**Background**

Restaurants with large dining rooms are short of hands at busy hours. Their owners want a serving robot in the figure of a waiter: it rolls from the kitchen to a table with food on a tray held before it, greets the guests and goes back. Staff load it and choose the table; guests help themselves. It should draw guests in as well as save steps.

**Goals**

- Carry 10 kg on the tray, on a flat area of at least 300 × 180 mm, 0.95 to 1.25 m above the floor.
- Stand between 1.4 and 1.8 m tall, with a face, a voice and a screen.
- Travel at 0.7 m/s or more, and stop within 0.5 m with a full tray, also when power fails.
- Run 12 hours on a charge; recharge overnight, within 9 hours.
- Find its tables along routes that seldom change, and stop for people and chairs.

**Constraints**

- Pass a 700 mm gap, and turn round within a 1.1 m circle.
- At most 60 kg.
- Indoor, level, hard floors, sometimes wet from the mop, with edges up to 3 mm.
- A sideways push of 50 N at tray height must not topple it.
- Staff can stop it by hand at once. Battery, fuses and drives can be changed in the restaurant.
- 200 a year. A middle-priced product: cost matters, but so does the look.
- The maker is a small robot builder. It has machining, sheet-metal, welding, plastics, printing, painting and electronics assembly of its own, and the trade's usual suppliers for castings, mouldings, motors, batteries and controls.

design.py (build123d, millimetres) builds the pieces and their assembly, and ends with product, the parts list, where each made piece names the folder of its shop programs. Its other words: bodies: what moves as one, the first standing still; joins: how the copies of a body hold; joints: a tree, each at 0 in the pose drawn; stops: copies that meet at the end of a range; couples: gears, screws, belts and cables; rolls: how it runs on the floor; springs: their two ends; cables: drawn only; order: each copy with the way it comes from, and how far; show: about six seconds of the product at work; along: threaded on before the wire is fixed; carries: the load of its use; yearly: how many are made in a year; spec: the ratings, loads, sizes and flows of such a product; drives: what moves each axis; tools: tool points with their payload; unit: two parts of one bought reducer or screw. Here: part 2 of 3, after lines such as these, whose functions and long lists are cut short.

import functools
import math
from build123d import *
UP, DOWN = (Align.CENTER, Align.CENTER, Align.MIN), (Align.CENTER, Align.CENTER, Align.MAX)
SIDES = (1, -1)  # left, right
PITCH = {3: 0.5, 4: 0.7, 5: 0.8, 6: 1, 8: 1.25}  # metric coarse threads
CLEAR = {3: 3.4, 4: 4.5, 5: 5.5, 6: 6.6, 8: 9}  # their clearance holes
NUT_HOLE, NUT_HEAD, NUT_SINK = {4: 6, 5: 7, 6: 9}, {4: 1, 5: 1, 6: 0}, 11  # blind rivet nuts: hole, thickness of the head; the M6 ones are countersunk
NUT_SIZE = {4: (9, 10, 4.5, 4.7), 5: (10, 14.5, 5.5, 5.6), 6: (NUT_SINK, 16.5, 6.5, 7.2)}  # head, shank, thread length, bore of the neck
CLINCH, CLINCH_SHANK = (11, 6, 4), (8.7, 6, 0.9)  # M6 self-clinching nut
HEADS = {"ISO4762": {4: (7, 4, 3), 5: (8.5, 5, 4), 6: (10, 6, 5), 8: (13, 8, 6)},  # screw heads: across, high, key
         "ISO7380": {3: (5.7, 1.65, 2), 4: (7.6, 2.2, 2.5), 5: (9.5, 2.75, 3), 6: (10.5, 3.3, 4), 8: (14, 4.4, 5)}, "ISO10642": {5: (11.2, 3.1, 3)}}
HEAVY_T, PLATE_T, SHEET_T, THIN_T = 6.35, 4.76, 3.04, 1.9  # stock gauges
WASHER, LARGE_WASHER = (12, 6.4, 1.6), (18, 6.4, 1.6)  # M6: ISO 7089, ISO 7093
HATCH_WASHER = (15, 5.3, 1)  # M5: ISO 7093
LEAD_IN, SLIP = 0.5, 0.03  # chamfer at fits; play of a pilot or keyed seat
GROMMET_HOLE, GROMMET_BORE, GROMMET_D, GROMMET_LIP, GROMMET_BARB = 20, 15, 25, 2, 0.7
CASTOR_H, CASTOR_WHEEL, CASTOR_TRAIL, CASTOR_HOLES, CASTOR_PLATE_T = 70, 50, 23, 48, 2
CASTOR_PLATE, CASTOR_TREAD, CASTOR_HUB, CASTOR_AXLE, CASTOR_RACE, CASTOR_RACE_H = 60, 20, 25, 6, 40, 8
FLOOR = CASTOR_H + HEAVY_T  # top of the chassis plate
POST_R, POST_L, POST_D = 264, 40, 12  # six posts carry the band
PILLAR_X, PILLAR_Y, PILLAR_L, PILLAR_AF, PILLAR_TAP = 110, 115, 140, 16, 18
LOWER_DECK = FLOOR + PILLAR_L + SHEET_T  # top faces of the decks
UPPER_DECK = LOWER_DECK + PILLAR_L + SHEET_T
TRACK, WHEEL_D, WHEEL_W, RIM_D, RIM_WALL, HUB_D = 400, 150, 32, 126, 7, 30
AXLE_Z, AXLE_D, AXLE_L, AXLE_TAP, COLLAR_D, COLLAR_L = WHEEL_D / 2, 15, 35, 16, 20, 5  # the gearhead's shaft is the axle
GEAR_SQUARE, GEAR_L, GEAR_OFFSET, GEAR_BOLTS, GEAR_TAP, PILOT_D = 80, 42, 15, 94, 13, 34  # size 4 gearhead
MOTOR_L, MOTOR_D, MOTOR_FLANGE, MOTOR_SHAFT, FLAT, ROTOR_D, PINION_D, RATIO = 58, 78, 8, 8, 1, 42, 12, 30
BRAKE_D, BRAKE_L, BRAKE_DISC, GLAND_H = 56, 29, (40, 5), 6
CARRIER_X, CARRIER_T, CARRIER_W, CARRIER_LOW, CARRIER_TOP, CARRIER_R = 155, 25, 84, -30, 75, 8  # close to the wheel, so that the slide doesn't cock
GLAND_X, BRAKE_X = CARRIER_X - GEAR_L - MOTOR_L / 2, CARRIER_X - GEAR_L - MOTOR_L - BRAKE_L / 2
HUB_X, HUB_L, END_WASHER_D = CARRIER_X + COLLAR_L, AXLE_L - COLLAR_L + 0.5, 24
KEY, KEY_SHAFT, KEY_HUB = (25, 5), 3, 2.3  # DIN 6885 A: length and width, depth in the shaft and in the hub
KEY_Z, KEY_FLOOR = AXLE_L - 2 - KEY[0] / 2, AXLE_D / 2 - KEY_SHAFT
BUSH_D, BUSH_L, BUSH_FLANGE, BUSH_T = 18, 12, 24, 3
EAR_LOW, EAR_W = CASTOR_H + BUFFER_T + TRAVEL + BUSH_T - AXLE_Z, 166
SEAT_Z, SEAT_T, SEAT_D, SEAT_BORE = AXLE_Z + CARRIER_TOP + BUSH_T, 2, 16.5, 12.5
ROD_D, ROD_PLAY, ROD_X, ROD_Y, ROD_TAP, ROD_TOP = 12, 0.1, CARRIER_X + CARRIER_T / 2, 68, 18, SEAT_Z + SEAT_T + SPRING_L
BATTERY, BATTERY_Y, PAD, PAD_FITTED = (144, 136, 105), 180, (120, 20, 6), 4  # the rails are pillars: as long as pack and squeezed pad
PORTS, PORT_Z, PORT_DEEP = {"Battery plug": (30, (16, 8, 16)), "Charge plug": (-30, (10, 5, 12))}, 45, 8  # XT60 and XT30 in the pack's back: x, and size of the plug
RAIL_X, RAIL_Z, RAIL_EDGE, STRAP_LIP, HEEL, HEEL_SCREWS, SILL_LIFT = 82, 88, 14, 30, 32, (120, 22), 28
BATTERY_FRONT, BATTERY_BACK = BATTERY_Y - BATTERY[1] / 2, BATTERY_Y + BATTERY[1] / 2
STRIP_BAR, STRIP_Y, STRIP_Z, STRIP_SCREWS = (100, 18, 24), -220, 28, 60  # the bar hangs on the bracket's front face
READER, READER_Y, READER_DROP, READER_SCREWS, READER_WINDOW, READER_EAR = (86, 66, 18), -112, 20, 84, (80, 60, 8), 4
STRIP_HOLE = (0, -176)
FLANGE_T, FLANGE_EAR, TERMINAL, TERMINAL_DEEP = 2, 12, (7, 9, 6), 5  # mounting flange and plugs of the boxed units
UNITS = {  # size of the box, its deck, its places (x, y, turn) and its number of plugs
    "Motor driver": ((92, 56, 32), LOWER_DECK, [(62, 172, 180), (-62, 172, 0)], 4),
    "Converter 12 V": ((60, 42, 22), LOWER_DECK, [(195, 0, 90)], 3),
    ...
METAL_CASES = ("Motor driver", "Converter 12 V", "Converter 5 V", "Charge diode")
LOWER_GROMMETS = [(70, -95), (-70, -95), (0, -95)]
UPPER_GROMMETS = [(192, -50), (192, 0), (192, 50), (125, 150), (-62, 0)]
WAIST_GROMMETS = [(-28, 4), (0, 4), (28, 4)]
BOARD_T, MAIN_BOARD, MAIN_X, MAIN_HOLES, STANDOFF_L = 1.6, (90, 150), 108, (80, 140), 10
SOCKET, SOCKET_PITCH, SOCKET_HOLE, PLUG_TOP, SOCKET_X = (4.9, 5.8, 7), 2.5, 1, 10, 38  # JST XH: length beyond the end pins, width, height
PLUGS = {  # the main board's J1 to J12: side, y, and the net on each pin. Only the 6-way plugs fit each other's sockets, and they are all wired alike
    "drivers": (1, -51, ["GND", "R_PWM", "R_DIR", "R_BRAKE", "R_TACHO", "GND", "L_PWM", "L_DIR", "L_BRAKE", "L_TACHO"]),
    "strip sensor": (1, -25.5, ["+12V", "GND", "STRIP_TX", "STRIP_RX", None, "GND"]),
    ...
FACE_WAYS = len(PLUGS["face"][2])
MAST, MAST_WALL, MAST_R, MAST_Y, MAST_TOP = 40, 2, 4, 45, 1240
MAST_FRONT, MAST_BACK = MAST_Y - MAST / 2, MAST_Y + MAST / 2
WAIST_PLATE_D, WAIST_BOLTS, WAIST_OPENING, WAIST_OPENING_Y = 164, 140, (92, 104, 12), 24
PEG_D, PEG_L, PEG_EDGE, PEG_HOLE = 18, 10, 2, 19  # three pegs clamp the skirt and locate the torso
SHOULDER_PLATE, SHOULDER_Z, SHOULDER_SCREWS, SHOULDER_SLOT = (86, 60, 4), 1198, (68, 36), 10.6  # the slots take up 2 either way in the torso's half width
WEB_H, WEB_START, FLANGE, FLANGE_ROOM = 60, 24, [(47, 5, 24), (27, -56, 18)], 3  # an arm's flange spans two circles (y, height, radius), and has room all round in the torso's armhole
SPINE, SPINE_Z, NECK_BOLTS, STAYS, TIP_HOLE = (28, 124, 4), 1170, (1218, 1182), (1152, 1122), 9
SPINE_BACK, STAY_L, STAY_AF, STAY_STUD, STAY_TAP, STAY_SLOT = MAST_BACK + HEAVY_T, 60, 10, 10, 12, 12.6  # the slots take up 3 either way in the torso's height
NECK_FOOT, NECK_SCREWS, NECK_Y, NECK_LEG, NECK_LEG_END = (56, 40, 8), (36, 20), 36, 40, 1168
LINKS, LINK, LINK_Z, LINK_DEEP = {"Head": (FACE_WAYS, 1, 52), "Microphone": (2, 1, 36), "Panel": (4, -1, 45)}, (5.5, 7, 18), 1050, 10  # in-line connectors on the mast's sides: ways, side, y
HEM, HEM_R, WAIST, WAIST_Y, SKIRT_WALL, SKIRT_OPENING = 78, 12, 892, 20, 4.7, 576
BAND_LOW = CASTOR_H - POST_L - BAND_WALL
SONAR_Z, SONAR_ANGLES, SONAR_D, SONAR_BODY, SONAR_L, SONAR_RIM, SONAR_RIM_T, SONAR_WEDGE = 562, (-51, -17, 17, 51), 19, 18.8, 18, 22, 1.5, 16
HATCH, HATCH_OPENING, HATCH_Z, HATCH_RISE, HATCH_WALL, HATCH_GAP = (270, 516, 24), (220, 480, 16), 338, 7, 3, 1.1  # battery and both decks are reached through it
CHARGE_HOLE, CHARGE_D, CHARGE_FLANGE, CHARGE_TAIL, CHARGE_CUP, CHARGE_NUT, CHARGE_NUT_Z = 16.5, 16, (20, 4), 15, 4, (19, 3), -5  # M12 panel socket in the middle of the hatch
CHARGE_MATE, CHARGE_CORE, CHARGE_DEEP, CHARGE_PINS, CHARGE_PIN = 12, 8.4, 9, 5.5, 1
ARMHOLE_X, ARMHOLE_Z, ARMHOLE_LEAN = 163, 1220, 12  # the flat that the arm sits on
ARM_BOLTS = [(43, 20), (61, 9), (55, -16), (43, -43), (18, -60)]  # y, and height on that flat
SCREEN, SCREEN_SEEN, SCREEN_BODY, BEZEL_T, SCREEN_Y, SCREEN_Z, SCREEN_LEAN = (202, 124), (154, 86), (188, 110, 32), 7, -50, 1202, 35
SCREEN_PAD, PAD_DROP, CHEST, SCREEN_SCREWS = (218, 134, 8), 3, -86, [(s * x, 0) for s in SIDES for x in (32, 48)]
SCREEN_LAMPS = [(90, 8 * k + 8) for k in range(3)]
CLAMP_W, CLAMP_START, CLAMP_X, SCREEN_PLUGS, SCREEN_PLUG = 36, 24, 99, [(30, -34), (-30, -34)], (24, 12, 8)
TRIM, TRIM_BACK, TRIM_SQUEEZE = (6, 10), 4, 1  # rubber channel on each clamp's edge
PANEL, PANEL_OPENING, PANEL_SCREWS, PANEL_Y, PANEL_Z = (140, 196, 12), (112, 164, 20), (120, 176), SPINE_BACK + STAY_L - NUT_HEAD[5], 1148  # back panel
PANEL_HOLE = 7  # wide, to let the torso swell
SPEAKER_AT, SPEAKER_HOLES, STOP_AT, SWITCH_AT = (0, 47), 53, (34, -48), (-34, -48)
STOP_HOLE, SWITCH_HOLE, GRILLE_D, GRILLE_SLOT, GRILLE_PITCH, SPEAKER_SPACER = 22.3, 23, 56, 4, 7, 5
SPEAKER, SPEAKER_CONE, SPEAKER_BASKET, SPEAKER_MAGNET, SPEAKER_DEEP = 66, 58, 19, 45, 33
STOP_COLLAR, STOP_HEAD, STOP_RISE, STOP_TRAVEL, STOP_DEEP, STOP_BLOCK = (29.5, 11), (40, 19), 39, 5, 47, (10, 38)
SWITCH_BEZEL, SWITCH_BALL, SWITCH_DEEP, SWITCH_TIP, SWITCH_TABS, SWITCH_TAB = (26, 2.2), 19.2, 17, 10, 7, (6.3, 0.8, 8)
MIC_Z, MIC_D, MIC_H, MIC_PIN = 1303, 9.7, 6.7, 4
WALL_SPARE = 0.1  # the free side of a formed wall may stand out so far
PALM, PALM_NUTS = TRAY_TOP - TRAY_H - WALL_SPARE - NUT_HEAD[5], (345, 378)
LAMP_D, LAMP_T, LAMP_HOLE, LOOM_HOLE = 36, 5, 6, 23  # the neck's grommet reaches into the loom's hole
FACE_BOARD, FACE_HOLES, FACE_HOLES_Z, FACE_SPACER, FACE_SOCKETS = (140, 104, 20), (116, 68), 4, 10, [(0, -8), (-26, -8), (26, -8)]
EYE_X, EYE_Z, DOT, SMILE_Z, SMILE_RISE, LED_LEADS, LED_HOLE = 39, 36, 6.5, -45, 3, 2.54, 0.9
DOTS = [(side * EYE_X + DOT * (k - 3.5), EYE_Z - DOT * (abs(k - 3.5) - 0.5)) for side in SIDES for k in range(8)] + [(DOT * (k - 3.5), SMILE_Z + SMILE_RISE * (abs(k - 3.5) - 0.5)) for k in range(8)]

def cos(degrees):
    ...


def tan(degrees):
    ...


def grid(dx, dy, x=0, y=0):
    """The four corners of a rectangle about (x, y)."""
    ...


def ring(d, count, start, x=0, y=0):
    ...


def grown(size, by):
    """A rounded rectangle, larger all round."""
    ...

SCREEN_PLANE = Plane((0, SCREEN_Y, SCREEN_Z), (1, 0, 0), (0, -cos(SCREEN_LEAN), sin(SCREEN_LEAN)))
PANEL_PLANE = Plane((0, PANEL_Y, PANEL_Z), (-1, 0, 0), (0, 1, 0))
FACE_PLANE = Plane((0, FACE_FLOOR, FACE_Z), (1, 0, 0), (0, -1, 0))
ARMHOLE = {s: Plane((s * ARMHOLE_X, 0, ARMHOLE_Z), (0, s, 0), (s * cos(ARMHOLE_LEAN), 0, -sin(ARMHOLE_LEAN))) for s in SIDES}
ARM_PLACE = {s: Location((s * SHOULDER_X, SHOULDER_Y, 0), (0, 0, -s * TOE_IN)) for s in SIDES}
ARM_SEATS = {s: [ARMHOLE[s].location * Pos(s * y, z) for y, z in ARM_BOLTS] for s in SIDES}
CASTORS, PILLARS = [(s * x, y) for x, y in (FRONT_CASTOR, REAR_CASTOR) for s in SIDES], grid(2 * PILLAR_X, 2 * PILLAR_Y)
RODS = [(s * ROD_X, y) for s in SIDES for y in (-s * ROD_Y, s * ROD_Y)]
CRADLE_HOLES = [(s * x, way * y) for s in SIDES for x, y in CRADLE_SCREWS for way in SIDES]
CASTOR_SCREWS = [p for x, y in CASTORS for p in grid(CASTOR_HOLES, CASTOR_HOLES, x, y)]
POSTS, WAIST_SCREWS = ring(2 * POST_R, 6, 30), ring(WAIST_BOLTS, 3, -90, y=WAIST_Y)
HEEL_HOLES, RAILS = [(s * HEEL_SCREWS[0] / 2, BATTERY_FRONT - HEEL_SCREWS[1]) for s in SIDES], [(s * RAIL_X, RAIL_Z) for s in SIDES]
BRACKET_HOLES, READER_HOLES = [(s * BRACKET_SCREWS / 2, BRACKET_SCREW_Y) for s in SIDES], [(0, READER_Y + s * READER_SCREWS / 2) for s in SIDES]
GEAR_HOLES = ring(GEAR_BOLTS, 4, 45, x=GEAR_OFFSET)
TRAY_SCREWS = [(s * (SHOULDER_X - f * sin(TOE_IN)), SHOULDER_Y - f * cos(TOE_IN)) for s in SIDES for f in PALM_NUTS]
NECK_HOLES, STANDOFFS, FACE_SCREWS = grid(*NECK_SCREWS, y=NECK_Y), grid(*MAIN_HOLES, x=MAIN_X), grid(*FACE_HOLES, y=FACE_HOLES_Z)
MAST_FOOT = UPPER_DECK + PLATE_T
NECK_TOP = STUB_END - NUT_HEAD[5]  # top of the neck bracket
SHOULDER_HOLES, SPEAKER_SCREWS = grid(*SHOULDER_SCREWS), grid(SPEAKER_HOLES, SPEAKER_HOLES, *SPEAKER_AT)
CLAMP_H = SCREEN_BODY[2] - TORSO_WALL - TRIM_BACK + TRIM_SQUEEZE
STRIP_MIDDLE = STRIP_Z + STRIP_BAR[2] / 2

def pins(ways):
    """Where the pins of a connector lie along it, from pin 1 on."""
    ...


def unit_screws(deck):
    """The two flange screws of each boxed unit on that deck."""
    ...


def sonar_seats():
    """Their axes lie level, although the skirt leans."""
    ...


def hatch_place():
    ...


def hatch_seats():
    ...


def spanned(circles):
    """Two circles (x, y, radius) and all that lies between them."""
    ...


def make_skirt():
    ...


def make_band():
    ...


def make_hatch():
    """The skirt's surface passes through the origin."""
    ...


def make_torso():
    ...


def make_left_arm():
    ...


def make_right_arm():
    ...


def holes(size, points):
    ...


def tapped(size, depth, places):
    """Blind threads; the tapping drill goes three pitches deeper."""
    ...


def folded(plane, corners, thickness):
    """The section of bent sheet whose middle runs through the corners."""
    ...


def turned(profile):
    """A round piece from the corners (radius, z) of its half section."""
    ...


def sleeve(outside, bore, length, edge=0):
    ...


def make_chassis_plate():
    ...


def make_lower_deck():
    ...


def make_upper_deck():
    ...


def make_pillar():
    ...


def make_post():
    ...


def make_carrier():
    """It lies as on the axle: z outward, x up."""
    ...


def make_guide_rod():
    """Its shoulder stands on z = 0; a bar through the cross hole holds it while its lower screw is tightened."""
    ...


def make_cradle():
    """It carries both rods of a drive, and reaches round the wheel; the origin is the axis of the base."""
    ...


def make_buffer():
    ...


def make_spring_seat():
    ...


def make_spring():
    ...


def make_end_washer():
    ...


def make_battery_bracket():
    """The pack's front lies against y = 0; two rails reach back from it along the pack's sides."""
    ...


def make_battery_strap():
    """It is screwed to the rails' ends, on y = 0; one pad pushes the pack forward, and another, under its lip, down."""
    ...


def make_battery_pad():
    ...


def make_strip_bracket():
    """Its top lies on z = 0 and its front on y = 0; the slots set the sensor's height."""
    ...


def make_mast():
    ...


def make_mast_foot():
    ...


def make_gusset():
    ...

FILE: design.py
def make_waist_plate():
    with BuildPart() as plate:
        with BuildSketch():
            with Locations((0, WAIST_Y)):
                Circle(WAIST_PLATE_D / 2)
            with Locations((0, MAST_Y)):
                RectangleRounded(*grown((MAST, MAST, MAST_R), 0.2), mode=Mode.SUBTRACT)
        extrude(amount=SHEET_T)
        holes(CLINCH_SHANK[0], WAIST_SCREWS)
        holes(GROMMET_HOLE, WAIST_GROMMETS)
    return plate.part


def make_waist_peg():
    with BuildPart() as peg:
        Cylinder(PEG_D / 2, PEG_L, align=UP)
        chamfer(peg.faces().sort_by(Axis.Z)[-1].edges(), PEG_EDGE)
        Hole(CLEAR[6] / 2)
    return peg.part


def plain_plate(size, thickness, hole, points):
    with BuildPart() as plate:
        with BuildSketch():
            RectangleRounded(*size)
        extrude(amount=thickness)
        holes(hole, points)
    return plate.part


def make_shoulder_plate():
    return plain_plate(SHOULDER_PLATE, HEAVY_T, 6, SHOULDER_HOLES)


def make_spine_plate():
    return plain_plate(SPINE, HEAVY_T, 6, [(0, z - SPINE_Z) for z in NECK_BOLTS + STAYS])


def make_neck_bracket():
    """The head is screwed on its foot, whose top is z = 0; its leg reaches down the neck to the spine plate."""
    leg = SPINE_BACK - NECK_Y + HEAVY_T / 2
    with BuildPart() as bracket:
        extrude(folded(Plane.YZ, [(0, -HEAVY_T / 2), (leg, -HEAVY_T / 2), (leg, NECK_LEG_END - NECK_TOP)], HEAVY_T), amount=NECK_LEG / 2, both=True)
        fillet(bracket.faces().sort_by(Axis.Z)[0].edges().filter_by(Axis.Y), NECK_FOOT[2])
        with BuildSketch():
            RectangleRounded(*NECK_FOOT)
        extrude(amount=-HEAVY_T)
        holes(CLEAR[5], grid(*NECK_SCREWS))
        Hole(GROMMET_HOLE / 2)
        holes(CLEAR[6], [Location((0, leg, z - NECK_TOP), (90, 0, 0)) for z in NECK_BOLTS])
    return bracket.part


def web_corners():
    """Of the left web, seen from the front: it runs from the mast to the back of the arm's flange."""
    end = lambda z: ARMHOLE_X - PLATE_T / cos(ARMHOLE_LEAN) + (SHOULDER_Z + z - ARMHOLE_Z) * tan(ARMHOLE_LEAN)
    return [(WEB_START, WEB_H / 2), (WEB_START, -WEB_H / 2), *[(end(z), z) for z in (-WEB_H / 2, WEB_H / 2)]]


def make_shoulder_web():
    with BuildPart() as web:
        with BuildSketch() as outline:
            Polygon(*web_corners(), align=None)
            fillet(outline.vertices().group_by(Axis.X)[0], SHOULDER_PLATE[2])
            with Locations(*SHOULDER_HOLES[::2]):
                SlotOverall(SHOULDER_SLOT, CLEAR[6], mode=Mode.SUBTRACT)
        extrude(amount=HEAVY_T)
    return web.part


def make_shoulder_flange():
    """It is bonded and screwed flat on the arm, and welded to the web."""
    with BuildPart() as flange:
        extrude(spanned(FLANGE), amount=PLATE_T, dir=(0, 0, 1))
        holes(CLEAR[6], ARM_BOLTS)
    return flange.part


def make_screen_clamp():
    """It is screwed to the screen's back, on z = 0. Its edge presses a rubber trim on the inside of the torso, and its spring takes up the scatter of that wall."""
    with BuildPart() as clamp:
        extrude(folded(Plane.XZ, [(CLAMP_START, -THIN_T / 2), (CLAMP_X, -THIN_T / 2), (CLAMP_X, CLAMP_H)], THIN_T), amount=CLAMP_W / 2, both=True)
        holes(CLEAR[4], SCREEN_SCREWS[:2])
    return clamp.part


def make_back_panel():
    with BuildPart() as panel:
        add(plain_plate(PANEL, THIN_T, PANEL_HOLE, grid(*PANEL_SCREWS)))
        holes(CLEAR[3], SPEAKER_SCREWS)
        holes(STOP_HOLE, [STOP_AT])
        holes(SWITCH_HOLE, [SWITCH_AT])
        with BuildSketch():
            with Locations(*[(0, z - PANEL_Z) for z in STAYS]):
                SlotOverall(STAY_SLOT, CLEAR[6], rotation=90)
            for k in range(-3, 4):  # speaker grille
                with Locations((SPEAKER_AT[0], SPEAKER_AT[1] + k * GRILLE_PITCH)):
                    SlotOverall(round(2 * math.sqrt((GRILLE_D / 2) ** 2 - (k * GRILLE_PITCH) ** 2)), GRILLE_SLOT)
        extrude(amount=THIN_T, mode=Mode.SUBTRACT)
    return panel.part


def make_main_board():
    with BuildPart() as board:
        add(plain_plate((*MAIN_BOARD, 3), BOARD_T, 3.2, grid(*MAIN_HOLES)))
        holes(SOCKET_HOLE, [(side * SOCKET_X, y + pin) for side, y, nets in PLUGS.values() for pin in pins(len(nets))])
    return board.part


def make_face_board():
    with BuildPart() as board:
        add(plain_plate(FACE_BOARD, BOARD_T, 4.3, FACE_SCREWS))
        holes(LED_HOLE, [(x + s * LED_LEADS / 2, y) for x, y in DOTS for s in SIDES])
        holes(SOCKET_HOLE, [(x + pin, y) for x, y in FACE_SOCKETS for pin in pins(FACE_WAYS)])
    return board.part


# Bought parts, to their catalogue sizes


def hexagon_socket(key, top, depth):
    with BuildSketch(Plane.XY.offset(top)) as socket:
        RegularPolygon(key / 2, 6, major_radius=False)
    extrude(socket.sketch, amount=-depth, mode=Mode.SUBTRACT)


@functools.cache
def make_screw(standard, size, length):
    across, high, key = HEADS[standard][size]
    with BuildPart() as screw:
        Cylinder(size / 2, length, align=DOWN)
        chamfer(screw.faces().sort_by(Axis.Z)[0].edges(), 0.1 * size)
        if standard == "ISO10642":
            Cone(size / 2, across / 2, high, align=DOWN)
        else:
            Cylinder(across / 2, high, align=UP)
            fillet(screw.faces().sort_by(Axis.Z)[-1].edges(), 0.8 * high if standard == "ISO7380" else 0.1 * size)
        hexagon_socket(key, 0 if standard == "ISO10642" else high, 0.6 * high)
    return screw.part


def make_stud(size, length):
    with BuildPart() as stud:
        Cylinder(size / 2, length, align=DOWN)
        chamfer(stud.faces().sort_by(Axis.Z)[0].edges(), 0.1 * size)
    return stud.part


def make_nut(flats, bore, high, level=0, turn=0):
    with BuildPart() as nut:
        with BuildSketch(Plane.XY.offset(level)):
            RegularPolygon(flats / 2, 6, major_radius=False, rotation=turn)
        extrude(amount=high)
        Hole(bore / 2)
    return nut.part


def make_stay():
    relief = 1.5 * PITCH[6]
    with BuildPart() as stay:
        Cylinder(0.59 * STAY_AF, STAY_L, align=UP)
        chamfer(stay.edges().filter_by(GeomType.CIRCLE), 0.08 * STAY_AF)
        with BuildSketch():
            RegularPolygon(STAY_AF / 2, 6, major_radius=False, rotation=30)
        extrude(amount=STAY_L, mode=Mode.INTERSECT)
        with Locations((0, 0, STAY_L)):
            Cylinder(6 / 2, STAY_TAP, align=DOWN, mode=Mode.SUBTRACT)
        Cylinder(6 / 2 - 0.65 * PITCH[6], relief, align=DOWN)
        add(Pos(0, 0, -relief) * make_stud(6, STAY_STUD - relief))
    return stay.part


def make_clinch_nut():
    with BuildPart() as nut:
        Cylinder(CLINCH[0] / 2, CLINCH[2], align=UP)
        Cylinder(CLINCH_SHANK[0] / 2, CLINCH_SHANK[2], align=DOWN)
        Hole(CLINCH[1] / 2)
    return nut.part


def make_lock_nut():
    with BuildPart() as nut:
        add(make_nut(5.5, 3, 2.4))
        add(sleeve(5.2, 3, 4))
    return nut.part


@functools.cache
def make_rivet_nut(size):
    """As it is sold; setting it raises a bulge behind the wall"""
    head, shank, thread, neck = NUT_SIZE[size]
    with BuildPart() as nut:
        Cylinder((NUT_HOLE[size] - 0.1) / 2, shank, align=DOWN)
        if NUT_HEAD[size]:
            Cylinder(head / 2, NUT_HEAD[size], align=UP)
        else:
            Cone(size / 2, head / 2, (head - size) / 2, align=DOWN)
        Hole(size / 2)
        with Locations((0, 0, thread - shank)):
            Cylinder(neck / 2, shank, align=UP, mode=Mode.SUBTRACT)
    return nut.part


def make_grommet(panel):
    with BuildPart() as grommet:
        Cylinder(GROMMET_D / 2, GROMMET_LIP, align=UP)
        fillet(grommet.edges().filter_by(GeomType.CIRCLE), 0.4 * GROMMET_LIP)
        Cylinder(GROMMET_HOLE / 2, panel, align=DOWN)
        with Locations((0, 0, -panel)):  # tapered lip
            Cone(GROMMET_HOLE / 2 - 1, GROMMET_HOLE / 2 + GROMMET_BARB, 2 * GROMMET_LIP, align=DOWN)
        Hole(GROMMET_BORE / 2)
    return grommet.part


def make_castor_plate():
    floor = 2 * CASTOR_PLATE_T + CASTOR_RACE_H
    with BuildPart() as plate:
        with BuildSketch():
            RectangleRounded(CASTOR_PLATE, CASTOR_PLATE, 5)
        extrude(amount=-CASTOR_PLATE_T)
        holes(6.2, grid(CASTOR_HOLES, CASTOR_HOLES))
        with Locations((0, 0, -CASTOR_PLATE_T)):  # upper ball race
            Cone(0.46 * CASTOR_RACE, 0.36 * CASTOR_RACE, CASTOR_RACE_H / 2 - 0.1, align=DOWN)
        Cylinder(CASTOR_AXLE / 2 + 1, floor + 0.2, align=DOWN)  # king pin, riveted under the fork
        with Locations((0, 0, -floor - 0.2)):
            Cone(0.6 * CASTOR_AXLE, CASTOR_AXLE, 0.3 * CASTOR_AXLE, align=DOWN)
    return plate.part


def make_castor_fork():
    top, axle = -CASTOR_PLATE_T - CASTOR_RACE_H, CASTOR_WHEEL / 2 - CASTOR_H
    bolt_head = make_nut(10, CASTOR_AXLE - 1, 4, CASTOR_HUB / 2 + CASTOR_PLATE_T)
    with BuildPart() as fork:
        with BuildSketch(Plane.YZ):  # a crown and two legs
            with Locations((0, top - CASTOR_H)):
                RectangleRounded(CASTOR_HUB + 2 * CASTOR_PLATE_T, 2 * CASTOR_H, 5)
                RectangleRounded(CASTOR_HUB, 2 * CASTOR_H - 2 * CASTOR_PLATE_T, 3, mode=Mode.SUBTRACT)
        extrude(amount=CASTOR_WHEEL, both=True)
        with BuildSketch(Plane.XZ):
            with Locations((-CASTOR_TRAIL, axle)):
                Circle(1.3 * CASTOR_AXLE)
            with Locations((0, top - CASTOR_RACE_H / 2)):
                Rectangle(CASTOR_RACE, CASTOR_RACE_H)
            make_hull()
        extrude(amount=CASTOR_WHEEL, both=True, mode=Mode.INTERSECT)
        with Locations((0, 0, top)):  # lower ball race
            Cone(CASTOR_RACE / 2, 0.46 * CASTOR_RACE, CASTOR_RACE_H / 2, align=UP)
            Cylinder(CASTOR_AXLE / 2 + 1.1, 3 * CASTOR_RACE_H, mode=Mode.SUBTRACT)
        for side in SIDES:  # axle bolt and its nut
            with Locations(Plane((-CASTOR_TRAIL, 0, axle), (1, 0, 0), (0, side, 0))):
                Cylinder(CASTOR_AXLE / 2, CASTOR_HUB / 2 + 7, align=UP)
                add(bolt_head)
    return fork.part


def make_castor_wheel():
    with BuildPart() as wheel, Locations(Location((-CASTOR_TRAIL, 0, CASTOR_WHEEL / 2 - CASTOR_H), (90, 0, 0))):
        Cylinder(CASTOR_WHEEL / 2, CASTOR_TREAD)
        fillet(wheel.edges().filter_by(GeomType.CIRCLE), 3.2)
        with Locations(*[(0, 0, s * CASTOR_TREAD / 2) for s in SIDES]):  # the rim lies in from the tread
            Cylinder(0.38 * CASTOR_WHEEL, 0.06 * CASTOR_TREAD, mode=Mode.SUBTRACT)
            Cylinder(0.33 * CASTOR_WHEEL, 0.6 * CASTOR_TREAD, mode=Mode.SUBTRACT)
        Cylinder(CASTOR_AXLE + 1.4, CASTOR_HUB - 0.4)
        Hole(CASTOR_AXLE / 2 + 0.1)
    return wheel.part


def make_gearbox():
    """The parts of gearbox and motor share one origin: the mounting face, on the output shaft."""
    with BuildPart() as case:
        with BuildSketch():
            with Locations((GEAR_OFFSET, 0)):
                RectangleRounded(GEAR_SQUARE, GEAR_SQUARE, 6)
        extrude(amount=-GEAR_L)
        Cylinder((PILOT_D - SLIP) / 2, 3, align=UP)
        chamfer(case.faces().sort_by(Axis.Z)[-1].edges(), LEAD_IN)
        holes(CLEAR[5], GEAR_HOLES)
        Cylinder(COLLAR_D / 2 + 0.02, GEAR_L, mode=Mode.SUBTRACT)
        with Locations((GEAR_OFFSET, 0, -GEAR_L / 3)):  # room of the gear train
            Cylinder(GEAR_SQUARE / 2 - 8, GEAR_L, align=DOWN, mode=Mode.SUBTRACT)
    return case.part


def make_gearbox_shaft():
    with BuildPart() as shaft:
        Cylinder((AXLE_D - SLIP) / 2, AXLE_L, align=UP)
        chamfer(shaft.faces().sort_by(Axis.Z)[-1].edges(), LEAD_IN)
        with Locations((0, 0, COLLAR_L)):
            Cylinder((COLLAR_D - SLIP) / 2, COLLAR_L + GEAR_L / 3, align=DOWN)
        with Locations((0, 0, -GEAR_L / 3)):
            Cylinder(GEAR_OFFSET - PINION_D / 2 - 0.5, GEAR_L / 4, align=DOWN)
        with BuildSketch(Plane((KEY_FLOOR, 0, KEY_Z), (0, 0, 1), (1, 0, 0))):
            SlotOverall(*KEY)
        extrude(amount=KEY[1], mode=Mode.SUBTRACT)
        tapped(5, AXLE_TAP, [Pos(0, 0, AXLE_L)])
    return shaft.part


def make_pinion():
    with BuildPart() as pinion:
        with BuildSketch(Plane((GEAR_OFFSET, 0, -GEAR_L / 3 - 0.1))):
            Circle((MOTOR_SHAFT + SLIP) / 2)
            split(bisect_by=Plane.YZ.offset((MOTOR_SHAFT + SLIP) / 2 - FLAT), keep=Keep.BOTTOM)
        with Locations((GEAR_OFFSET, 0, -GEAR_L / 3 - 0.1)):
            Cylinder(PINION_D / 2, GEAR_L / 2, align=DOWN)
        extrude(amount=-GEAR_L, mode=Mode.SUBTRACT)
    return pinion.part


def make_motor():
    with BuildPart() as case:
        with Locations((GEAR_OFFSET, 0, -GEAR_L)):
            Cylinder(MOTOR_D / 2, MOTOR_L, align=DOWN)
        fillet(case.faces().sort_by(Axis.Z)[0].edges(), 4)
        with BuildSketch(Plane.XY.offset(-GEAR_L)):
            with Locations((GEAR_OFFSET, 0)):
                RectangleRounded(GEAR_SQUARE, GEAR_SQUARE, 6)
        extrude(amount=-MOTOR_FLANGE)
        holes(CLEAR[5], GEAR_HOLES)
        with Locations(Location((GEAR_OFFSET, 0, GLAND_X - CARRIER_X), (0, 90, 0))):  # cable gland
            Cylinder(6, MOTOR_D / 2 + GLAND_H, align=UP)
        with Locations((GEAR_OFFSET, 0, -GEAR_L - MOTOR_L / 2)):
            Cylinder(ROTOR_D / 2 + 0.5, MOTOR_L - 2 * MOTOR_FLANGE + 0.2, mode=Mode.SUBTRACT)
        with Locations((GEAR_OFFSET, 0, -GEAR_L)):
            Cylinder(MOTOR_SHAFT / 2 + 0.03, MOTOR_L, align=DOWN, mode=Mode.SUBTRACT)
    return case.part


def make_brake():
    """Springs clamp the rotor's disc against the motor's back, unless the coil has current; it is drawn released, its armature as one with its body"""
    with BuildPart() as brake:
        with Locations((GEAR_OFFSET, 0, -GEAR_L - MOTOR_L)):
            Cylinder(BRAKE_D / 2, BRAKE_L, align=DOWN)
            chamfer(brake.faces().sort_by(Axis.Z)[0].edges(), 1)
            Cylinder(BRAKE_DISC[0] / 2 + 1, BRAKE_DISC[1] + 0.2, align=DOWN, mode=Mode.SUBTRACT)
        with Locations(Location((GEAR_OFFSET, 0, BRAKE_X - CARRIER_X), (0, 90, 0))):  # cable gland
            Cylinder(4, BRAKE_D / 2 + GLAND_H, align=UP)
    return brake.part


def make_rotor():
    with BuildPart() as rotor:
        with Locations((GEAR_OFFSET, 0, -GEAR_L - MOTOR_L / 2)):
            Cylinder(ROTOR_D / 2, MOTOR_L - 2 * MOTOR_FLANGE)
        with Locations((GEAR_OFFSET, 0, -GEAR_L - MOTOR_L - 0.1)):
            Cylinder(MOTOR_SHAFT / 2, MOTOR_L + GEAR_L / 2 + 3, align=UP)
            Cylinder(BRAKE_DISC[0] / 2, BRAKE_DISC[1], align=DOWN)
        with Locations((GEAR_OFFSET + MOTOR_SHAFT - FLAT, 0, 3 - GEAR_L)):  # flat for the pinion
            Box(MOTOR_SHAFT, MOTOR_SHAFT, GEAR_L, align=UP, mode=Mode.SUBTRACT)
    return rotor.part


def make_bush():
    """It is sold r7, 0.02 to 0.04 over its H7 seat; drawn at the nominal size"""
    with BuildPart() as bush:
        Cylinder(BUSH_D / 2, BUSH_L - BUSH_T, align=DOWN)
        Cylinder(BUSH_FLANGE / 2, BUSH_T, align=UP)
        Hole(ROD_D / 2)
        rims = bush.edges().filter_by(GeomType.CIRCLE).group_by(Axis.Z)
        chamfer(rims[0] + rims[-1], 0.4)
    return bush.part


def make_key(length, width):
    with BuildPart() as key:
        with BuildSketch():
            SlotOverall(length, width)
        extrude(amount=width)
        chamfer(key.edges().filter_by(Axis.Z, reverse=True), 0.06 * width)
    return key.part


def make_hub():
    """The wheel's centre; its boss stands on z = 0, and the end screw lies inside its rim."""
    with BuildPart() as hub:
        with Locations((0, 0, TRACK / 2 - HUB_X)):
            Cylinder(RIM_D / 2, WHEEL_W)
        with Locations((0, 0, HUB_L)):
            Cylinder(RIM_D / 2 - RIM_WALL, WHEEL_W, align=UP, mode=Mode.SUBTRACT)
        Cylinder(HUB_D / 2, HUB_L, align=UP)
        Hole(AXLE_D / 2)
        chamfer(hub.edges().filter_by(GeomType.CIRCLE).filter_by(lambda e: e.radius < HUB_D / 3), LEAD_IN)
        Box(AXLE_D / 2 + KEY_HUB, KEY[1], HUB_L, align=(Align.MIN, Align.CENTER, Align.MIN), mode=Mode.SUBTRACT)
    return hub.part


def make_tyre():
    with BuildPart() as tyre:
        Cylinder(WHEEL_D / 2, WHEEL_W)
        fillet(tyre.edges().filter_by(GeomType.CIRCLE), 6)
        Hole(RIM_D / 2)
    return tyre.part


def make_port_plug(name, tight=0):
    """It enters along -z, and holds by friction; two cut corners are its key."""
    wide, thick, long = PORTS[name][1]
    with BuildPart() as plug:
        with BuildSketch() as section:
            Rectangle(wide - tight, thick - tight)
            chamfer(section.vertices().group_by(Axis.X)[0], thick / 3)
        extrude(section.sketch, amount=-PORT_DEEP)
        Box(wide + 1, thick + 1, long - PORT_DEEP, align=UP)
    return plug.part


def make_battery():
    sockets = [Location((x, BATTERY[1] / 2, PORT_Z), (-90, 0, 0)) * make_port_plug(name, 2 * SLIP) for name, (x, _) in PORTS.items()]
    with BuildPart() as pack:
        Box(*BATTERY, align=UP)
        fillet(pack.edges(), 4)
        add(sockets, mode=Mode.SUBTRACT)
    return pack.part


def plug_places(size, plugs):
    return [size[0] / plugs * (k - (plugs - 1) / 2) for k in range(plugs)]


def make_unit(name):
    """A boxed unit on a flange with two ears; on top is a row of terminals, or in a metal case sockets for insulated plugs."""
    size, _, _, plugs = UNITS[name]
    with BuildPart() as unit:
        Box(*size, align=UP)
        fillet(unit.edges().filter_by(Plane.XY, reverse=True) + unit.faces().sort_by(Axis.Z)[-1].edges(), 1.5)
        add(plain_plate((size[0] + 2 * FLANGE_EAR, 0.7 * size[1], 3), FLANGE_T, CLEAR[3], ring(size[0] + FLANGE_EAR, 2, 0)))
        with Locations(*[(x, 0, size[2]) for x in plug_places(size, plugs)]):
            if name in METAL_CASES:
                Box(*TERMINAL[:2], 2 * TERMINAL_DEEP, mode=Mode.SUBTRACT)
                with Locations((0, TERMINAL[1] / 2)):  # key slot
                    Box(2, 2, 2 * TERMINAL_DEEP, mode=Mode.SUBTRACT)
            else:
                Box(*TERMINAL, align=UP)
    return unit.part


def make_unit_plug():
    with BuildPart() as plug:
        Box(TERMINAL[0] + 1, TERMINAL[1] + 1, TERMINAL[2], align=UP)
        fillet(plug.edges().filter_by(Axis.Z), 1)
        Box(*TERMINAL[:2], TERMINAL_DEEP, align=DOWN)
        with Locations((0, TERMINAL[1] / 2)):  # key
            Box(1.8, 1.8, TERMINAL_DEEP, align=DOWN)
    return plug.part


def make_strip_sensor():
    """Its back lies on z = 0."""
    with BuildPart() as bar:
        Box(STRIP_BAR[0], STRIP_BAR[2], STRIP_BAR[1], align=DOWN)
        chamfer(bar.edges().filter_by(Axis.X), 1.5)
        with GridLocations(STRIP_SCREWS, 0, 2, 1):
            Cylinder(4 / 2, 10, align=DOWN, mode=Mode.SUBTRACT)
    return bar.part


def make_card_reader():
    with BuildPart() as reader:
        with BuildSketch():
            RectangleRounded(*READER[:2], 6)
        extrude(amount=-READER[2])
        with BuildSketch():
            SlotCenterToCenter(READER_SCREWS, 14, rotation=90)
        extrude(amount=-READER_EAR)
        holes(CLEAR[4], ring(READER_SCREWS, 2, 90))
    return reader.part


def make_socket(ways):
    ends = [pins(ways)[k] for k in (0, -1)]
    long = SOCKET[0] + ends[1] - ends[0]
    with BuildPart() as header:
        Box(long, *SOCKET[1:], align=UP)
        with Locations((0, 0, 2)):
            Box(long - 1.6, SOCKET[1] - 1.6, SOCKET[2], align=UP, mode=Mode.SUBTRACT)
        with Locations(*[(x, SOCKET[1] / 2, 3) for x in ends]):  # key slots
            Box(1.5, 2, SOCKET[2], align=UP, mode=Mode.SUBTRACT)
        with Locations(*[(x, 0) for x in pins(ways)]):
            Box(0.64, 0.64, 3.4, align=DOWN)
    return header.part


def make_plug(ways):
    ends = [pins(ways)[k] for k in (0, -1)]
    with BuildPart() as plug:
        with Locations((0, 0, 2)):
            Box(SOCKET[0] + ends[1] - ends[0] - 1.7, SOCKET[1] - 1.7, PLUG_TOP - 2, align=UP)
        with Locations(*[(x, SOCKET[1] / 2 - 0.6, 3.5) for x in ends]):  # keys
            Box(1.2, 1, PLUG_TOP - 3.5, align=UP)
    return plug.part


def make_link_plug(name):
    wide = LINK[0] + SOCKET_PITCH * (LINKS[name][0] - 1)
    with BuildPart() as plug, Locations((0, 0, LINK[2] - LINK_DEEP)):
        Box(wide - 2, LINK[1] - 2, LINK[2], align=UP)
        with Locations((0, LINK[1] / 2 - 0.5)):  # key and latch
            Box(2, 2, LINK[2], align=UP)
    return plug.part


def make_link_socket(name):
    plug = make_link_plug(name)
    with BuildPart() as socket:
        Box(LINK[0] + SOCKET_PITCH * (LINKS[name][0] - 1), *LINK[1:], align=UP)
        add(plug, mode=Mode.SUBTRACT)
    return socket.part


def make_clamp_trim():
    """The clamp's edge lies on z = 0."""
    with BuildPart() as trim:
        with Locations((0, 0, TRIM_BACK)):
            Box(TRIM[0], CLAMP_W, TRIM[1], align=DOWN)
        fillet(trim.edges().filter_by(Axis.Y).group_by(Axis.Z)[-1], TRIM[0] / 3)
        Box(THIN_T, CLAMP_W, TRIM[1], align=DOWN, mode=Mode.SUBTRACT)
    return trim.part


def make_led():
    with BuildPart() as led:
        Cylinder(5 / 2, 8.6, align=UP)
        fillet(led.faces().sort_by(Axis.Z)[-1].edges(), 2.4)
        Cylinder(5.8 / 2, 1, align=UP)
        with GridLocations(LED_LEADS, 0, 2, 1):
            Box(0.5, 0.5, 4, align=DOWN)
    return led.part


def make_ear_lamp():
    with BuildPart() as lamp:
        Cylinder(LAMP_D / 2, LAMP_T, align=UP)
        fillet(lamp.faces().sort_by(Axis.Z)[-1].edges(), 2)
    return lamp.part


def make_sonar():
    """Its rim is a wedge, which lies on the leaning skirt."""
    face = SONAR_RIM_T + SONAR_RIM / 2 * tan(SONAR_WEDGE)
    with BuildPart() as head:
        Cylinder(SONAR_RIM / 2, 2 * face)
        fillet(head.faces().sort_by(Axis.Z)[-1].edges(), 1)
        split(bisect_by=Plane(Rot(-SONAR_WEDGE, 0, 0)), keep=Keep.TOP)
        with Locations((0, 0, face)):
            Cylinder(SONAR_BODY / 2, SONAR_L + face, align=DOWN)
            Torus(7.5, 0.5, mode=Mode.SUBTRACT)  # gap round the diaphragm
    return head.part


def make_microphone():
    with BuildPart() as capsule:
        Cylinder(MIC_D / 2, MIC_H, align=UP)
        with Locations((0, 0, MIC_H)):  # dust cloth
            Cylinder(3.5, 0.2, align=UP)
        with GridLocations(LED_LEADS, 0, 2, 1):
            Cylinder(0.25, MIC_PIN, align=DOWN)
    return capsule.part

def make_screen():
    with BuildPart() as screen:
        with BuildSketch():
            RectangleRounded(*SCREEN, 8)
        extrude(amount=BEZEL_T)
        fillet(screen.faces().sort_by(Axis.Z)[-1].edges(), 3)
        with BuildSketch(Plane.XY.offset(BEZEL_T)):
            Rectangle(SCREEN_SEEN[0] + 4, SCREEN_SEEN[1] + 4)
        extrude(amount=-2, taper=45, mode=Mode.SUBTRACT)
        with Locations((0, 0, BEZEL_T - 2)):
            Box(*SCREEN_SEEN, 1, align=DOWN, mode=Mode.SUBTRACT)
        with Locations(*[(x, y, BEZEL_T) for x, y in SCREEN_LAMPS]):  # status lamps
            Box(6, 3, 1, mode=Mode.SUBTRACT)
        with BuildSketch():
            RectangleRounded(*SCREEN_BODY[:2], 4)
        extrude(amount=-SCREEN_BODY[2])
        with Locations(*[(x, y, -SCREEN_BODY[2]) for x, y in SCREEN_PLUGS]):
            Box(*SCREEN_PLUG, align=DOWN)
        with Locations(*[(x, y, -SCREEN_BODY[2]) for x, y in SCREEN_SCREWS]):
            Cylinder(4 / 2, 10, align=UP, mode=Mode.SUBTRACT)
    return screen.part


def make_screen_glass():
    with BuildPart() as glass:
        with Locations((0, 0, BEZEL_T - 2)):
            Box(*SCREEN_SEEN, 1, align=DOWN)
    return glass.part


def make_speaker():
    """The flange's back lies on z = 0, and the sound goes to +z."""
    rim, back = SPEAKER_CONE / 2, SPEAKER_MAGNET / 2
    with BuildPart() as speaker:
        with BuildSketch():
            RectangleRounded(SPEAKER, SPEAKER, 8)
        extrude(amount=0.8)
        holes(3.6, grid(SPEAKER_HOLES, SPEAKER_HOLES))
        add(turned([(0, -SPEAKER_DEEP), (back, -SPEAKER_DEEP), (back, -SPEAKER_BASKET), (back + 3, -SPEAKER_BASKET), (rim + 1, 0), (0, 0)]))
        add(turned([(0, -12), (9, -15), (rim - 5, 0), (rim, 0.8), (0, 0.8)]), mode=Mode.SUBTRACT)  # cone
        with Locations(*[(s * 3, -back + 1, -SPEAKER_BASKET) for s in SIDES]):  # solder tags
            Box(2.4, 8, 1.5, align=(Align.CENTER, Align.MAX, Align.MAX))
    return speaker.part


def make_stop_body():
    with BuildPart() as body:
        Cylinder(STOP_COLLAR[0] / 2, STOP_COLLAR[1], align=UP)
        fillet(body.edges().group_by(Axis.Z)[-1], 1.2)
        Cylinder(22 / 2, 13, align=DOWN)
        with Locations((0, 0, STOP_COLLAR[1])):
            Cylinder(9.15, 2 * STOP_TRAVEL + 2, mode=Mode.SUBTRACT)
    return body.part


def make_stop_head():
    with BuildPart() as head:
        with Locations((0, 0, STOP_RISE)):
            Cylinder(STOP_HEAD[0] / 2, STOP_HEAD[1], align=DOWN)
        fillet(head.edges().group_by(Axis.Z)[-1], STOP_HEAD[1] / 2)
        with Locations((0, 0, STOP_COLLAR[1] - 1)):
            Cylinder(9, STOP_HEAD[1], align=UP)
    return head.part


def make_stop_nut():
    with BuildPart() as nut, Locations((0, 0, -THIN_T)):
        Cylinder(29 / 2, 6, align=DOWN)
        with PolarLocations(29 / 2, 12):
            Cylinder(1.45, 6, align=DOWN, mode=Mode.SUBTRACT)
        Hole(22 / 2)
    return nut.part


def make_stop_contacts():
    with BuildPart() as block:
        with Locations((0, 0, -13)):
            Box(STOP_COLLAR[0], STOP_COLLAR[0], 6, align=DOWN)
            fillet(block.edges().filter_by(Axis.Z), 2)
            Box(*STOP_BLOCK, STOP_DEEP - 13, align=DOWN)
        with Locations(*[(0, s * (STOP_BLOCK[1] / 2 - 5), -STOP_DEEP) for s in SIDES]):  # terminal screws
            Cylinder(3, 4, mode=Mode.SUBTRACT)
    return block.part


def make_switch_body():
    r = SWITCH_HOLE / 2 - 0.15
    with BuildPart() as body:
        Cylinder(SWITCH_BEZEL[0] / 2, SWITCH_BEZEL[1], align=UP)
        fillet(body.edges().group_by(Axis.Z)[-1], 1)
        Cylinder(r, SWITCH_DEEP, align=DOWN)
        with BuildSketch(Plane.XZ):  # sprung wings
            Polygon((r - 1, -0.8), (r - 1, 1 - SWITCH_DEEP), (r - 0.2, 1 - SWITCH_DEEP), (r + 0.9, -2.9), (r - 0.2, -THIN_T + 0.3), align=None)
            mirror(about=Plane.YZ)
        extrude(amount=2.5, both=True)
        Sphere(SWITCH_BALL / 2 + 0.2, mode=Mode.SUBTRACT)
        with Locations(*[(0, s * SWITCH_TABS / 2, -SWITCH_DEEP) for s in SIDES]):
            Box(*SWITCH_TAB, align=DOWN)
    return body.part


def make_switch_rocker():
    r = SWITCH_BALL / 2
    with BuildPart() as rocker:
        with Locations(Rot(SWITCH_TIP, 0, 0)):
            Sphere(r)
            with Locations((0, 0, -r / 2)):
                Box(2 * r, 2 * r, r, align=DOWN, mode=Mode.SUBTRACT)
            for side, align in ((1, Align.MIN), (-1, Align.MAX)):
                with Locations(Location((0, 0, 2), (side * SWITCH_TIP, 0, 0))):
                    Box(3 * r, 3 * r, 2 * r, align=(Align.CENTER, align, Align.MIN), mode=Mode.SUBTRACT)
    return rocker.part


def make_charge_socket():
    """Its flange lies on z = 0; the plug comes from +z."""
    with BuildPart() as shell:
        Cylinder(CHARGE_FLANGE[0] / 2, CHARGE_FLANGE[1], align=UP)
        chamfer(shell.faces().sort_by(Axis.Z)[-1].edges(), 0.4)
        Cylinder(CHARGE_D / 2, CHARGE_TAIL, align=DOWN)
        Hole(CHARGE_MATE / 2)
    return shell.part


def make_charge_insert():
    with BuildPart() as insert:
        with Locations((0, 0, -CHARGE_TAIL)):
            Cylinder(CHARGE_MATE / 2 - SLIP, CHARGE_TAIL + CHARGE_FLANGE[1] - CHARGE_DEEP, align=UP)
            Cylinder(CHARGE_CORE / 2, CHARGE_TAIL + CHARGE_FLANGE[1] - 0.5, align=UP)
        with Locations((0, CHARGE_CORE / 2, CHARGE_FLANGE[1])):  # keyway of the coding
            Box(0.9, 0.7, 2 * CHARGE_DEEP, mode=Mode.SUBTRACT)
        holes(CHARGE_PIN + 0.46, ring(CHARGE_PINS, 4, 45))
    return insert.part


def make_charge_contacts():
    """They are female, and lie sunk in the insert."""
    back, front = -CHARGE_TAIL - CHARGE_CUP, CHARGE_FLANGE[1] - 0.8
    with BuildPart() as contacts, Locations(*ring(CHARGE_PINS, 4, 45)):
        with Locations((0, 0, back)):
            Cylinder(CHARGE_PIN / 2 + 0.2, front - back, align=UP)
            Cylinder(CHARGE_PIN / 2 + 0.02, CHARGE_CUP - 0.8, align=UP, mode=Mode.SUBTRACT)  # solder cups
        with Locations((0, 0, front)):
            Cylinder(CHARGE_PIN / 2 + 0.02, CHARGE_DEEP, align=DOWN, mode=Mode.SUBTRACT)
    return contacts.part


# Places

FLIP = Rot(180, 0, 0)
DRIVES = [Plane((0, 0, AXLE_Z), (0, 0, 1), (s, 0, 0)).location for s in SIDES]
CASTOR_PLACES = [Location((x, y, CASTOR_H), (0, 0, -90)) for x, y in CASTORS]
SCREEN_BACK, PANEL_BACK = SCREEN_PLANE.offset(-SCREEN_BODY[2]).location, PANEL_PLANE.offset(NUT_HEAD[5]).location
PANEL_FRONT, SPEAKER_Z = PANEL_BACK * Pos(0, 0, THIN_T), -SPEAKER_SPACER - 0.8
STOP_PLACE, SWITCH_PLACE = PANEL_FRONT * Pos(*STOP_AT), PANEL_FRONT * Pos(*SWITCH_AT)
HATCH_FACE = HATCH_GAP + HATCH_WALL + WALL_SPARE
FACE_BACK = FACE_PLANE.offset(NUT_HEAD[4] + FACE_SPACER).location
MAIN_TOP = UPPER_DECK + STANDOFF_L + BOARD_T
JACKS = {name: Location((MAIN_X + side * SOCKET_X, y, MAIN_TOP), (0, 0, 90)) for name, (side, y, _) in PLUGS.items()}
FACE_JACKS, WAYS = [FACE_BACK * Pos(x, y) * FLIP for x, y in FACE_SOCKETS], sorted({len(nets) for _, _, nets in PLUGS.values()})
LINK_PLACES = {name: Location((side * (MAST + LINK[1]) / 2, y, LINK_Z), (0, 0, -90 * side)) for name, (_, side, y) in LINKS.items()}
PORT_PLACES = {name: Location((x, BATTERY_BACK, FLOOR + PORT_Z), (-90, 0, 0)) for name, (x, _) in PORTS.items()}
WAIST_PLATE_Z, STRIP_PLACE = WAIST - SKIRT_WALL - SHEET_T, Location((0, STRIP_Y, STRIP_MIDDLE), (-90, 0, 0))
GROMMETS = [(LOWER_GROMMETS, LOWER_DECK), (UPPER_GROMMETS, UPPER_DECK), (WAIST_GROMMETS, WAIST - SKIRT_WALL)]


def at(points, z=0, on=Location()):
    return [on * Pos(x, y, z) for x, y in points]


def under(points, z=0, on=Location()):
    return [place * FLIP for place in at(points, z, on)]


def on_axles(*along, points=((0, 0),), turn=Location()):
    """Places on the left drive, then the same on the right."""
    return [place * turn for drive in DRIVES for x in along for place in at(points, x, drive)]


def unit_places(name):
    return [Location((x, y, UNITS[name][1]), (0, 0, turn)) for x, y, turn in UNITS[name][2]]


def unit_sockets(name):
    size, _, _, plugs = UNITS[name]
    return [place * Pos(x, 0, size[2]) for place in unit_places(name) for x in plug_places(size, plugs)]


def facing_back(points, y):
    """Places (x, z) whose axes point to +y."""
    return [Location((x, y, z), (-90, 0, 0)) for x, z in points]


def headers(ways):
    """The places of the sockets of that size: on the main board, then on the face board."""
    return [JACKS[name] for name, (_, _, nets) in PLUGS.items() if len(nets) == ways] + FACE_JACKS * (ways == FACE_WAYS)


def each(piece, places):
    return [place * piece for place in places]


if __name__ == "__main__":
    cap, button = functools.partial(make_screw, "ISO4762"), functools.partial(make_screw, "ISO7380")
    bushes = [place for x, y in RODS for place in (Pos(x, y, AXLE_Z + CARRIER_TOP), Pos(x, y, AXLE_Z + EAR_LOW) * FLIP)]
    rod_ends = under(RODS, CASTOR_H - HEAVY_T) + at(RODS, ROD_TOP)
    rails = facing_back([(x, FLOOR + z) for x, z in RAILS], BATTERY_FRONT)
    arm_seats, shoulder_seats = ARM_SEATS[1] + ARM_SEATS[-1], facing_back([(x, SHOULDER_Z + z) for x, z in SHOULDER_HOLES], MAST_FRONT + HEAVY_T)
    stays, clamps = facing_back([(0, z) for z in STAYS], SPINE_BACK), [SCREEN_BACK * Rot(0, 0, turn) for turn in (0, 180)]
    strap, charge_place = Pos(0, BATTERY_BACK + PAD_FITTED, FLOOR), hatch_place() * Pos(0, 0, HATCH_FACE)
    assembly = Compound(children=[
        Pos(0, 0, CASTOR_H) * make_chassis_plate(),  # Chassis plate-1
        *each(make_castor_plate(), CASTOR_PLACES),  # Castor plate
        *each(make_castor_fork(), CASTOR_PLACES),  # Castor fork
        *each(make_castor_wheel(), CASTOR_PLACES),  # Castor wheel
        *each(button(6, 8), under(CASTOR_SCREWS, CASTOR_H - CASTOR_PLATE_T)),  # Castor screw
        Pos(0, STRIP_Y, CASTOR_H) * make_strip_bracket(),  # Strip bracket-1
        *each(cap(4, 8), under(BRACKET_HOLES, CASTOR_H - SHEET_T)),  # Bracket screw
        STRIP_PLACE * make_strip_sensor(),  # Strip sensor-1
        *each(button(4, 10), at(ring(STRIP_SCREWS, 2, 0), SHEET_T, STRIP_PLACE)),  # Sensor screw
        Pos(*STRIP_HOLE, FLOOR) * make_grommet(HEAVY_T),  # Chassis grommet-1
        Pos(0, READER_Y, CASTOR_H - READER_DROP) * make_card_reader(),  # Card reader-1
        *each(sleeve(8, 4.3, READER_DROP), at(READER_HOLES, CASTOR_H - READER_DROP)),  # Reader spacer
        *each(button(4, 30), under(READER_HOLES, CASTOR_H - READER_DROP - READER_EAR)),  # Reader screw
        *each(make_cradle(), [Location((0, 0, CASTOR_H - HEAVY_T), (0, 0, turn)) for turn in (0, 180)]),  # Cradle
        *each(cap(5, 12), under(CRADLE_HOLES, CASTOR_H - HEAVY_T)),  # Cradle screw
        *each(make_guide_rod(), at(RODS, CASTOR_H)),  # Guide rod
        *each(cap(5, 20), [p * Pos(0, 0, PLATE_T) for p in rod_ends]),  # Rod screw
        *each(make_buffer(), at(RODS, CASTOR_H)),  # Buffer
        *each(make_carrier(), on_axles(CARRIER_X)),  # Carrier
        *each(make_bush(), bushes),  # Bush
        *each(make_spring_seat(), at(RODS, SEAT_Z)),  # Spring seat
        *each(make_spring(), at(RODS, SEAT_Z + SEAT_T)),  # Spring
        *each(make_motor(), on_axles(CARRIER_X)),  # Motor
        *each(make_rotor(), on_axles(CARRIER_X)),  # Rotor
        *each(make_brake(), on_axles(CARRIER_X)),  # Brake
        *each(make_gearbox(), on_axles(CARRIER_X)),  # Gearbox
        *each(make_gearbox_shaft(), on_axles(CARRIER_X)),  # Gearbox shaft
        *each(make_pinion(), on_axles(CARRIER_X)),  # Pinion
        *each(cap(5, 60), on_axles(CARRIER_X - GEAR_L - MOTOR_FLANGE, points=GEAR_HOLES, turn=FLIP)),  # Motor screw
        *each(make_key(*KEY), on_axles(CARRIER_X + KEY_Z, points=[(KEY_FLOOR, 0)], turn=Rot(0, 90, 0))),  # Key
        *each(make_hub(), on_axles(HUB_X)),  # Hub
        *each(make_tyre(), on_axles(TRACK / 2)),  # Tyre
        *each(make_end_washer(), rod_ends + on_axles(HUB_X + HUB_L)),  # End washer
        *each(cap(5, 20), on_axles(HUB_X + HUB_L + PLATE_T)),  # End screw
        Pos(0, BATTERY_FRONT, FLOOR) * make_battery_bracket(),  # Battery bracket-1
        *each(cap(5, 8), at(HEEL_HOLES, FLOOR + SHEET_T)),  # Heel screw
        Pos(0, BATTERY_Y, FLOOR) * make_battery(),  # Battery-1
        PORT_PLACES["Battery plug"] * make_port_plug("Battery plug"),  # Battery plug-1
        PORT_PLACES["Charge plug"] * make_port_plug("Charge plug"),  # Charge plug-1
        *each(make_battery_pad(), [strap * Location((0, 0, RAIL_Z), (90, 0, 0)), strap * Pos(0, PAD[1] / 2 - STRAP_LIP, BATTERY[2] + PAD_FITTED) * FLIP]),  # Battery pad
        strap * make_battery_strap(),  # Battery strap-1
        *each(button(8, 16), [p * Pos(0, 0, -SHEET_T) * FLIP for p in rails] + [p * Pos(0, 0, PILLAR_L + THIN_T) for p in rails]),  # Strap screw
        *each(make_pillar(), at(PILLARS, FLOOR) + at(PILLARS, LOWER_DECK) + rails),  # Pillar
        *each(button(8, 20), under(PILLARS, CASTOR_H) + at(PILLARS, MAST_FOOT)),  # Pillar screw
        *each(make_stud(8, 30), at(PILLARS, LOWER_DECK + (30 - SHEET_T) / 2)),  # Pillar stud
        Pos(0, 0, LOWER_DECK - SHEET_T) * make_lower_deck(),  # Lower deck-1
        Pos(0, 0, UPPER_DECK - SHEET_T) * make_upper_deck(),  # Upper deck-1
        *each(make_grommet(SHEET_T), [place for points, z in GROMMETS for place in at(points, z)]),  # Grommet
        *each(make_unit("Motor driver"), unit_places("Motor driver")),  # Motor driver
        *each(make_unit("Converter 12 V"), unit_places("Converter 12 V")),  # Converter 12 V
        *each(make_unit("Converter 5 V"), unit_places("Converter 5 V")),  # Converter 5 V
        *each(make_unit_plug(), unit_sockets("Motor driver")),  # Motor driver plug
        *each(make_unit_plug(), unit_sockets("Converter 12 V")),  # Converter 12 V plug
        *each(make_unit_plug(), unit_sockets("Converter 5 V")),  # Converter 5 V plug
        *each(make_unit("Motor relay"), unit_places("Motor relay")),  # Motor relay
        *each(make_unit("Distribution block"), unit_places("Distribution block")),  # Distribution block
        *each(make_unit("Fuse holder"), unit_places("Fuse holder")),  # Fuse holder
        *each(make_unit("Charge fuse"), unit_places("Charge fuse")),  # Charge fuse
        *each(make_unit("Sense fuse"), unit_places("Sense fuse")),  # Sense fuse
        *each(make_unit("Charge diode"), unit_places("Charge diode")),  # Charge diode
        *each(make_unit_plug(), unit_sockets("Charge diode")),  # Charge diode plug
        *each(make_unit("Circuit breaker"), unit_places("Circuit breaker")),  # Circuit breaker
        *each(make_unit("Ultrasonic unit"), unit_places("Ultrasonic unit")),  # Ultrasonic unit
        *each(make_unit("Radio module"), unit_places("Radio module")),  # Radio module
        *each(make_unit("Voice module"), unit_places("Voice module")),  # Voice module
        *each(button(3, 6), [place for z in (LOWER_DECK, UPPER_DECK) for place in at(unit_screws(z), z + FLANGE_T)]),  # Unit screw
        *each(make_nut(5.5, 3, STANDOFF_L, turn=30), at(STANDOFFS, UPPER_DECK)),  # Standoff
        *each(button(3, 6), under(STANDOFFS, UPPER_DECK - SHEET_T) + at(STANDOFFS, MAIN_TOP)),  # Board screw
        Pos(MAIN_X, 0, MAIN_TOP - BOARD_T) * make_main_board(),  # Main board-1
        *each(make_socket(2), headers(2)),  # Socket 2P
        *each(make_plug(2), headers(2)),  # Plug 2P
        *each(make_socket(3), headers(3)),  # Socket 3P
        *each(make_plug(3), headers(3)),  # Plug 3P
        *each(make_socket(4), headers(4)),  # Socket 4P
        *each(make_plug(4), headers(4)),  # Plug 4P
        *each(make_socket(5), headers(5)),  # Socket 5P
        *each(make_plug(5), headers(5)),  # Plug 5P
        *each(make_socket(6), headers(6)),  # Socket 6P
        *each(make_plug(6), headers(6)),  # Plug 6P
        *each(make_socket(7), headers(7)),  # Socket 7P
        *each(make_plug(7), headers(7)),  # Plug 7P
        *each(make_socket(8), headers(8)),  # Socket 8P
        *each(make_plug(8), headers(8)),  # Plug 8P
        *each(make_socket(10), headers(10)),  # Socket 10P
        *each(make_plug(10), headers(10)),  # Plug 10P
        Pos(0, 0, UPPER_DECK) * make_mast_foot(),  # Mast foot-1
        Pos(0, MAST_Y, MAST_FOOT) * make_mast(),  # Mast-1
        *each(make_gusset(), [Plane((-s * SHEET_T / 2, MAST_Y + s * MAST / 2, MAST_FOOT), (0, s, 0), (s, 0, 0)).location for s in SIDES]),  # Gusset
        Pos(0, 0, WAIST_PLATE_Z) * make_waist_plate(),  # Waist plate-1
        *each(make_clinch_nut(), under(WAIST_SCREWS, WAIST_PLATE_Z)),  # Waist nut
        Location((0, MAST_FRONT, SHOULDER_Z), (90, 0, 0)) * make_shoulder_plate(),  # Shoulder plate-1
        Location((0, SPINE_BACK, SPINE_Z), (90, 0, 0)) * make_spine_plate(),  # Spine plate-1
        LINK_PLACES["Head"] * make_link_socket("Head"),  # Head socket-1
        LINK_PLACES["Head"] * make_link_plug("Head"),  # Head plug-1
        LINK_PLACES["Microphone"] * make_link_socket("Microphone"),  # Microphone socket-1
        LINK_PLACES["Microphone"] * make_link_plug("Microphone"),  # Microphone plug-1
        LINK_PLACES["Panel"] * make_link_socket("Panel"),  # Panel socket-1
        LINK_PLACES["Panel"] * make_link_plug("Panel"),  # Panel plug-1
        Location() * make_skirt(),  # Skirt-1
        *each(make_waist_peg(), at(WAIST_SCREWS, WAIST)),  # Waist peg
        *each(cap(6, 25), at(WAIST_SCREWS, WAIST + PEG_L)),  # Waist screw
        *each(make_rivet_nut(5), hatch_seats()),  # Hatch nut
        *each(make_sonar(), sonar_seats()),  # Ultrasonic head
        hatch_place() * make_hatch(),  # Hatch-1
        *each(sleeve(*HATCH_WASHER), [p * Pos(0, 0, HATCH_FACE + WALL_SPARE) for p in hatch_seats()]),  # Hatch washer
        *each(button(5, 20), [p * Pos(0, 0, HATCH_FACE + WALL_SPARE + HATCH_WASHER[2]) for p in hatch_seats()]),  # Hatch screw
        charge_place * make_charge_socket(),  # Charge socket-1
        charge_place * make_charge_insert(),  # Charge insert-1
        charge_place * make_charge_contacts(),  # Charge contacts-1
        hatch_place() * Pos(0, 0, HATCH_GAP - 2 * WALL_SPARE - CHARGE_NUT_Z - CHARGE_NUT[1]) * make_nut(CHARGE_NUT[0], CHARGE_D + 0.08, CHARGE_NUT[1], CHARGE_NUT_Z),  # Socket nut-1
        *each(make_post(), at(POSTS, CASTOR_H - POST_L)),  # Post
        Location() * make_band(),  # Band-1
        *each(sleeve(*LARGE_WASHER), under(POSTS, BAND_LOW)),  # Post washer
        *each(button(6, 50), under(POSTS, BAND_LOW - LARGE_WASHER[2])),  # Post screw
        Location() * make_torso(),  # Torso-1
        *each(make_shoulder_web(), [Plane((0, MAST_FRONT + HEAVY_T * (s > 0), SHOULDER_Z), (s, 0, 0), (0, -s, 0)).location for s in SIDES]),  # Shoulder web
        *each(make_shoulder_flange(), [ARMHOLE[1].offset(-PLATE_T).location, ARMHOLE[-1].location * Rot(0, 180, 0)]),  # Shoulder flange
        *each(sleeve(*WASHER), shoulder_seats),  # Shoulder washer
        *each(cap(6, 14), [p * Pos(0, 0, WASHER[2]) for p in shoulder_seats]),  # Shoulder screw
        ARM_PLACE[1] * make_left_arm(),  # Left arm-1
        ARM_PLACE[-1] * make_right_arm(),  # Right arm-1
        *each(make_rivet_nut(6), [p * FLIP for p in arm_seats]),  # Arm nut
        *each(cap(6, 20), [p * Pos(0, 0, -PLATE_T) * FLIP for p in arm_seats]),  # Arm screw
        *each(make_rivet_nut(5), at(TRAY_SCREWS, PALM)),  # Palm nut
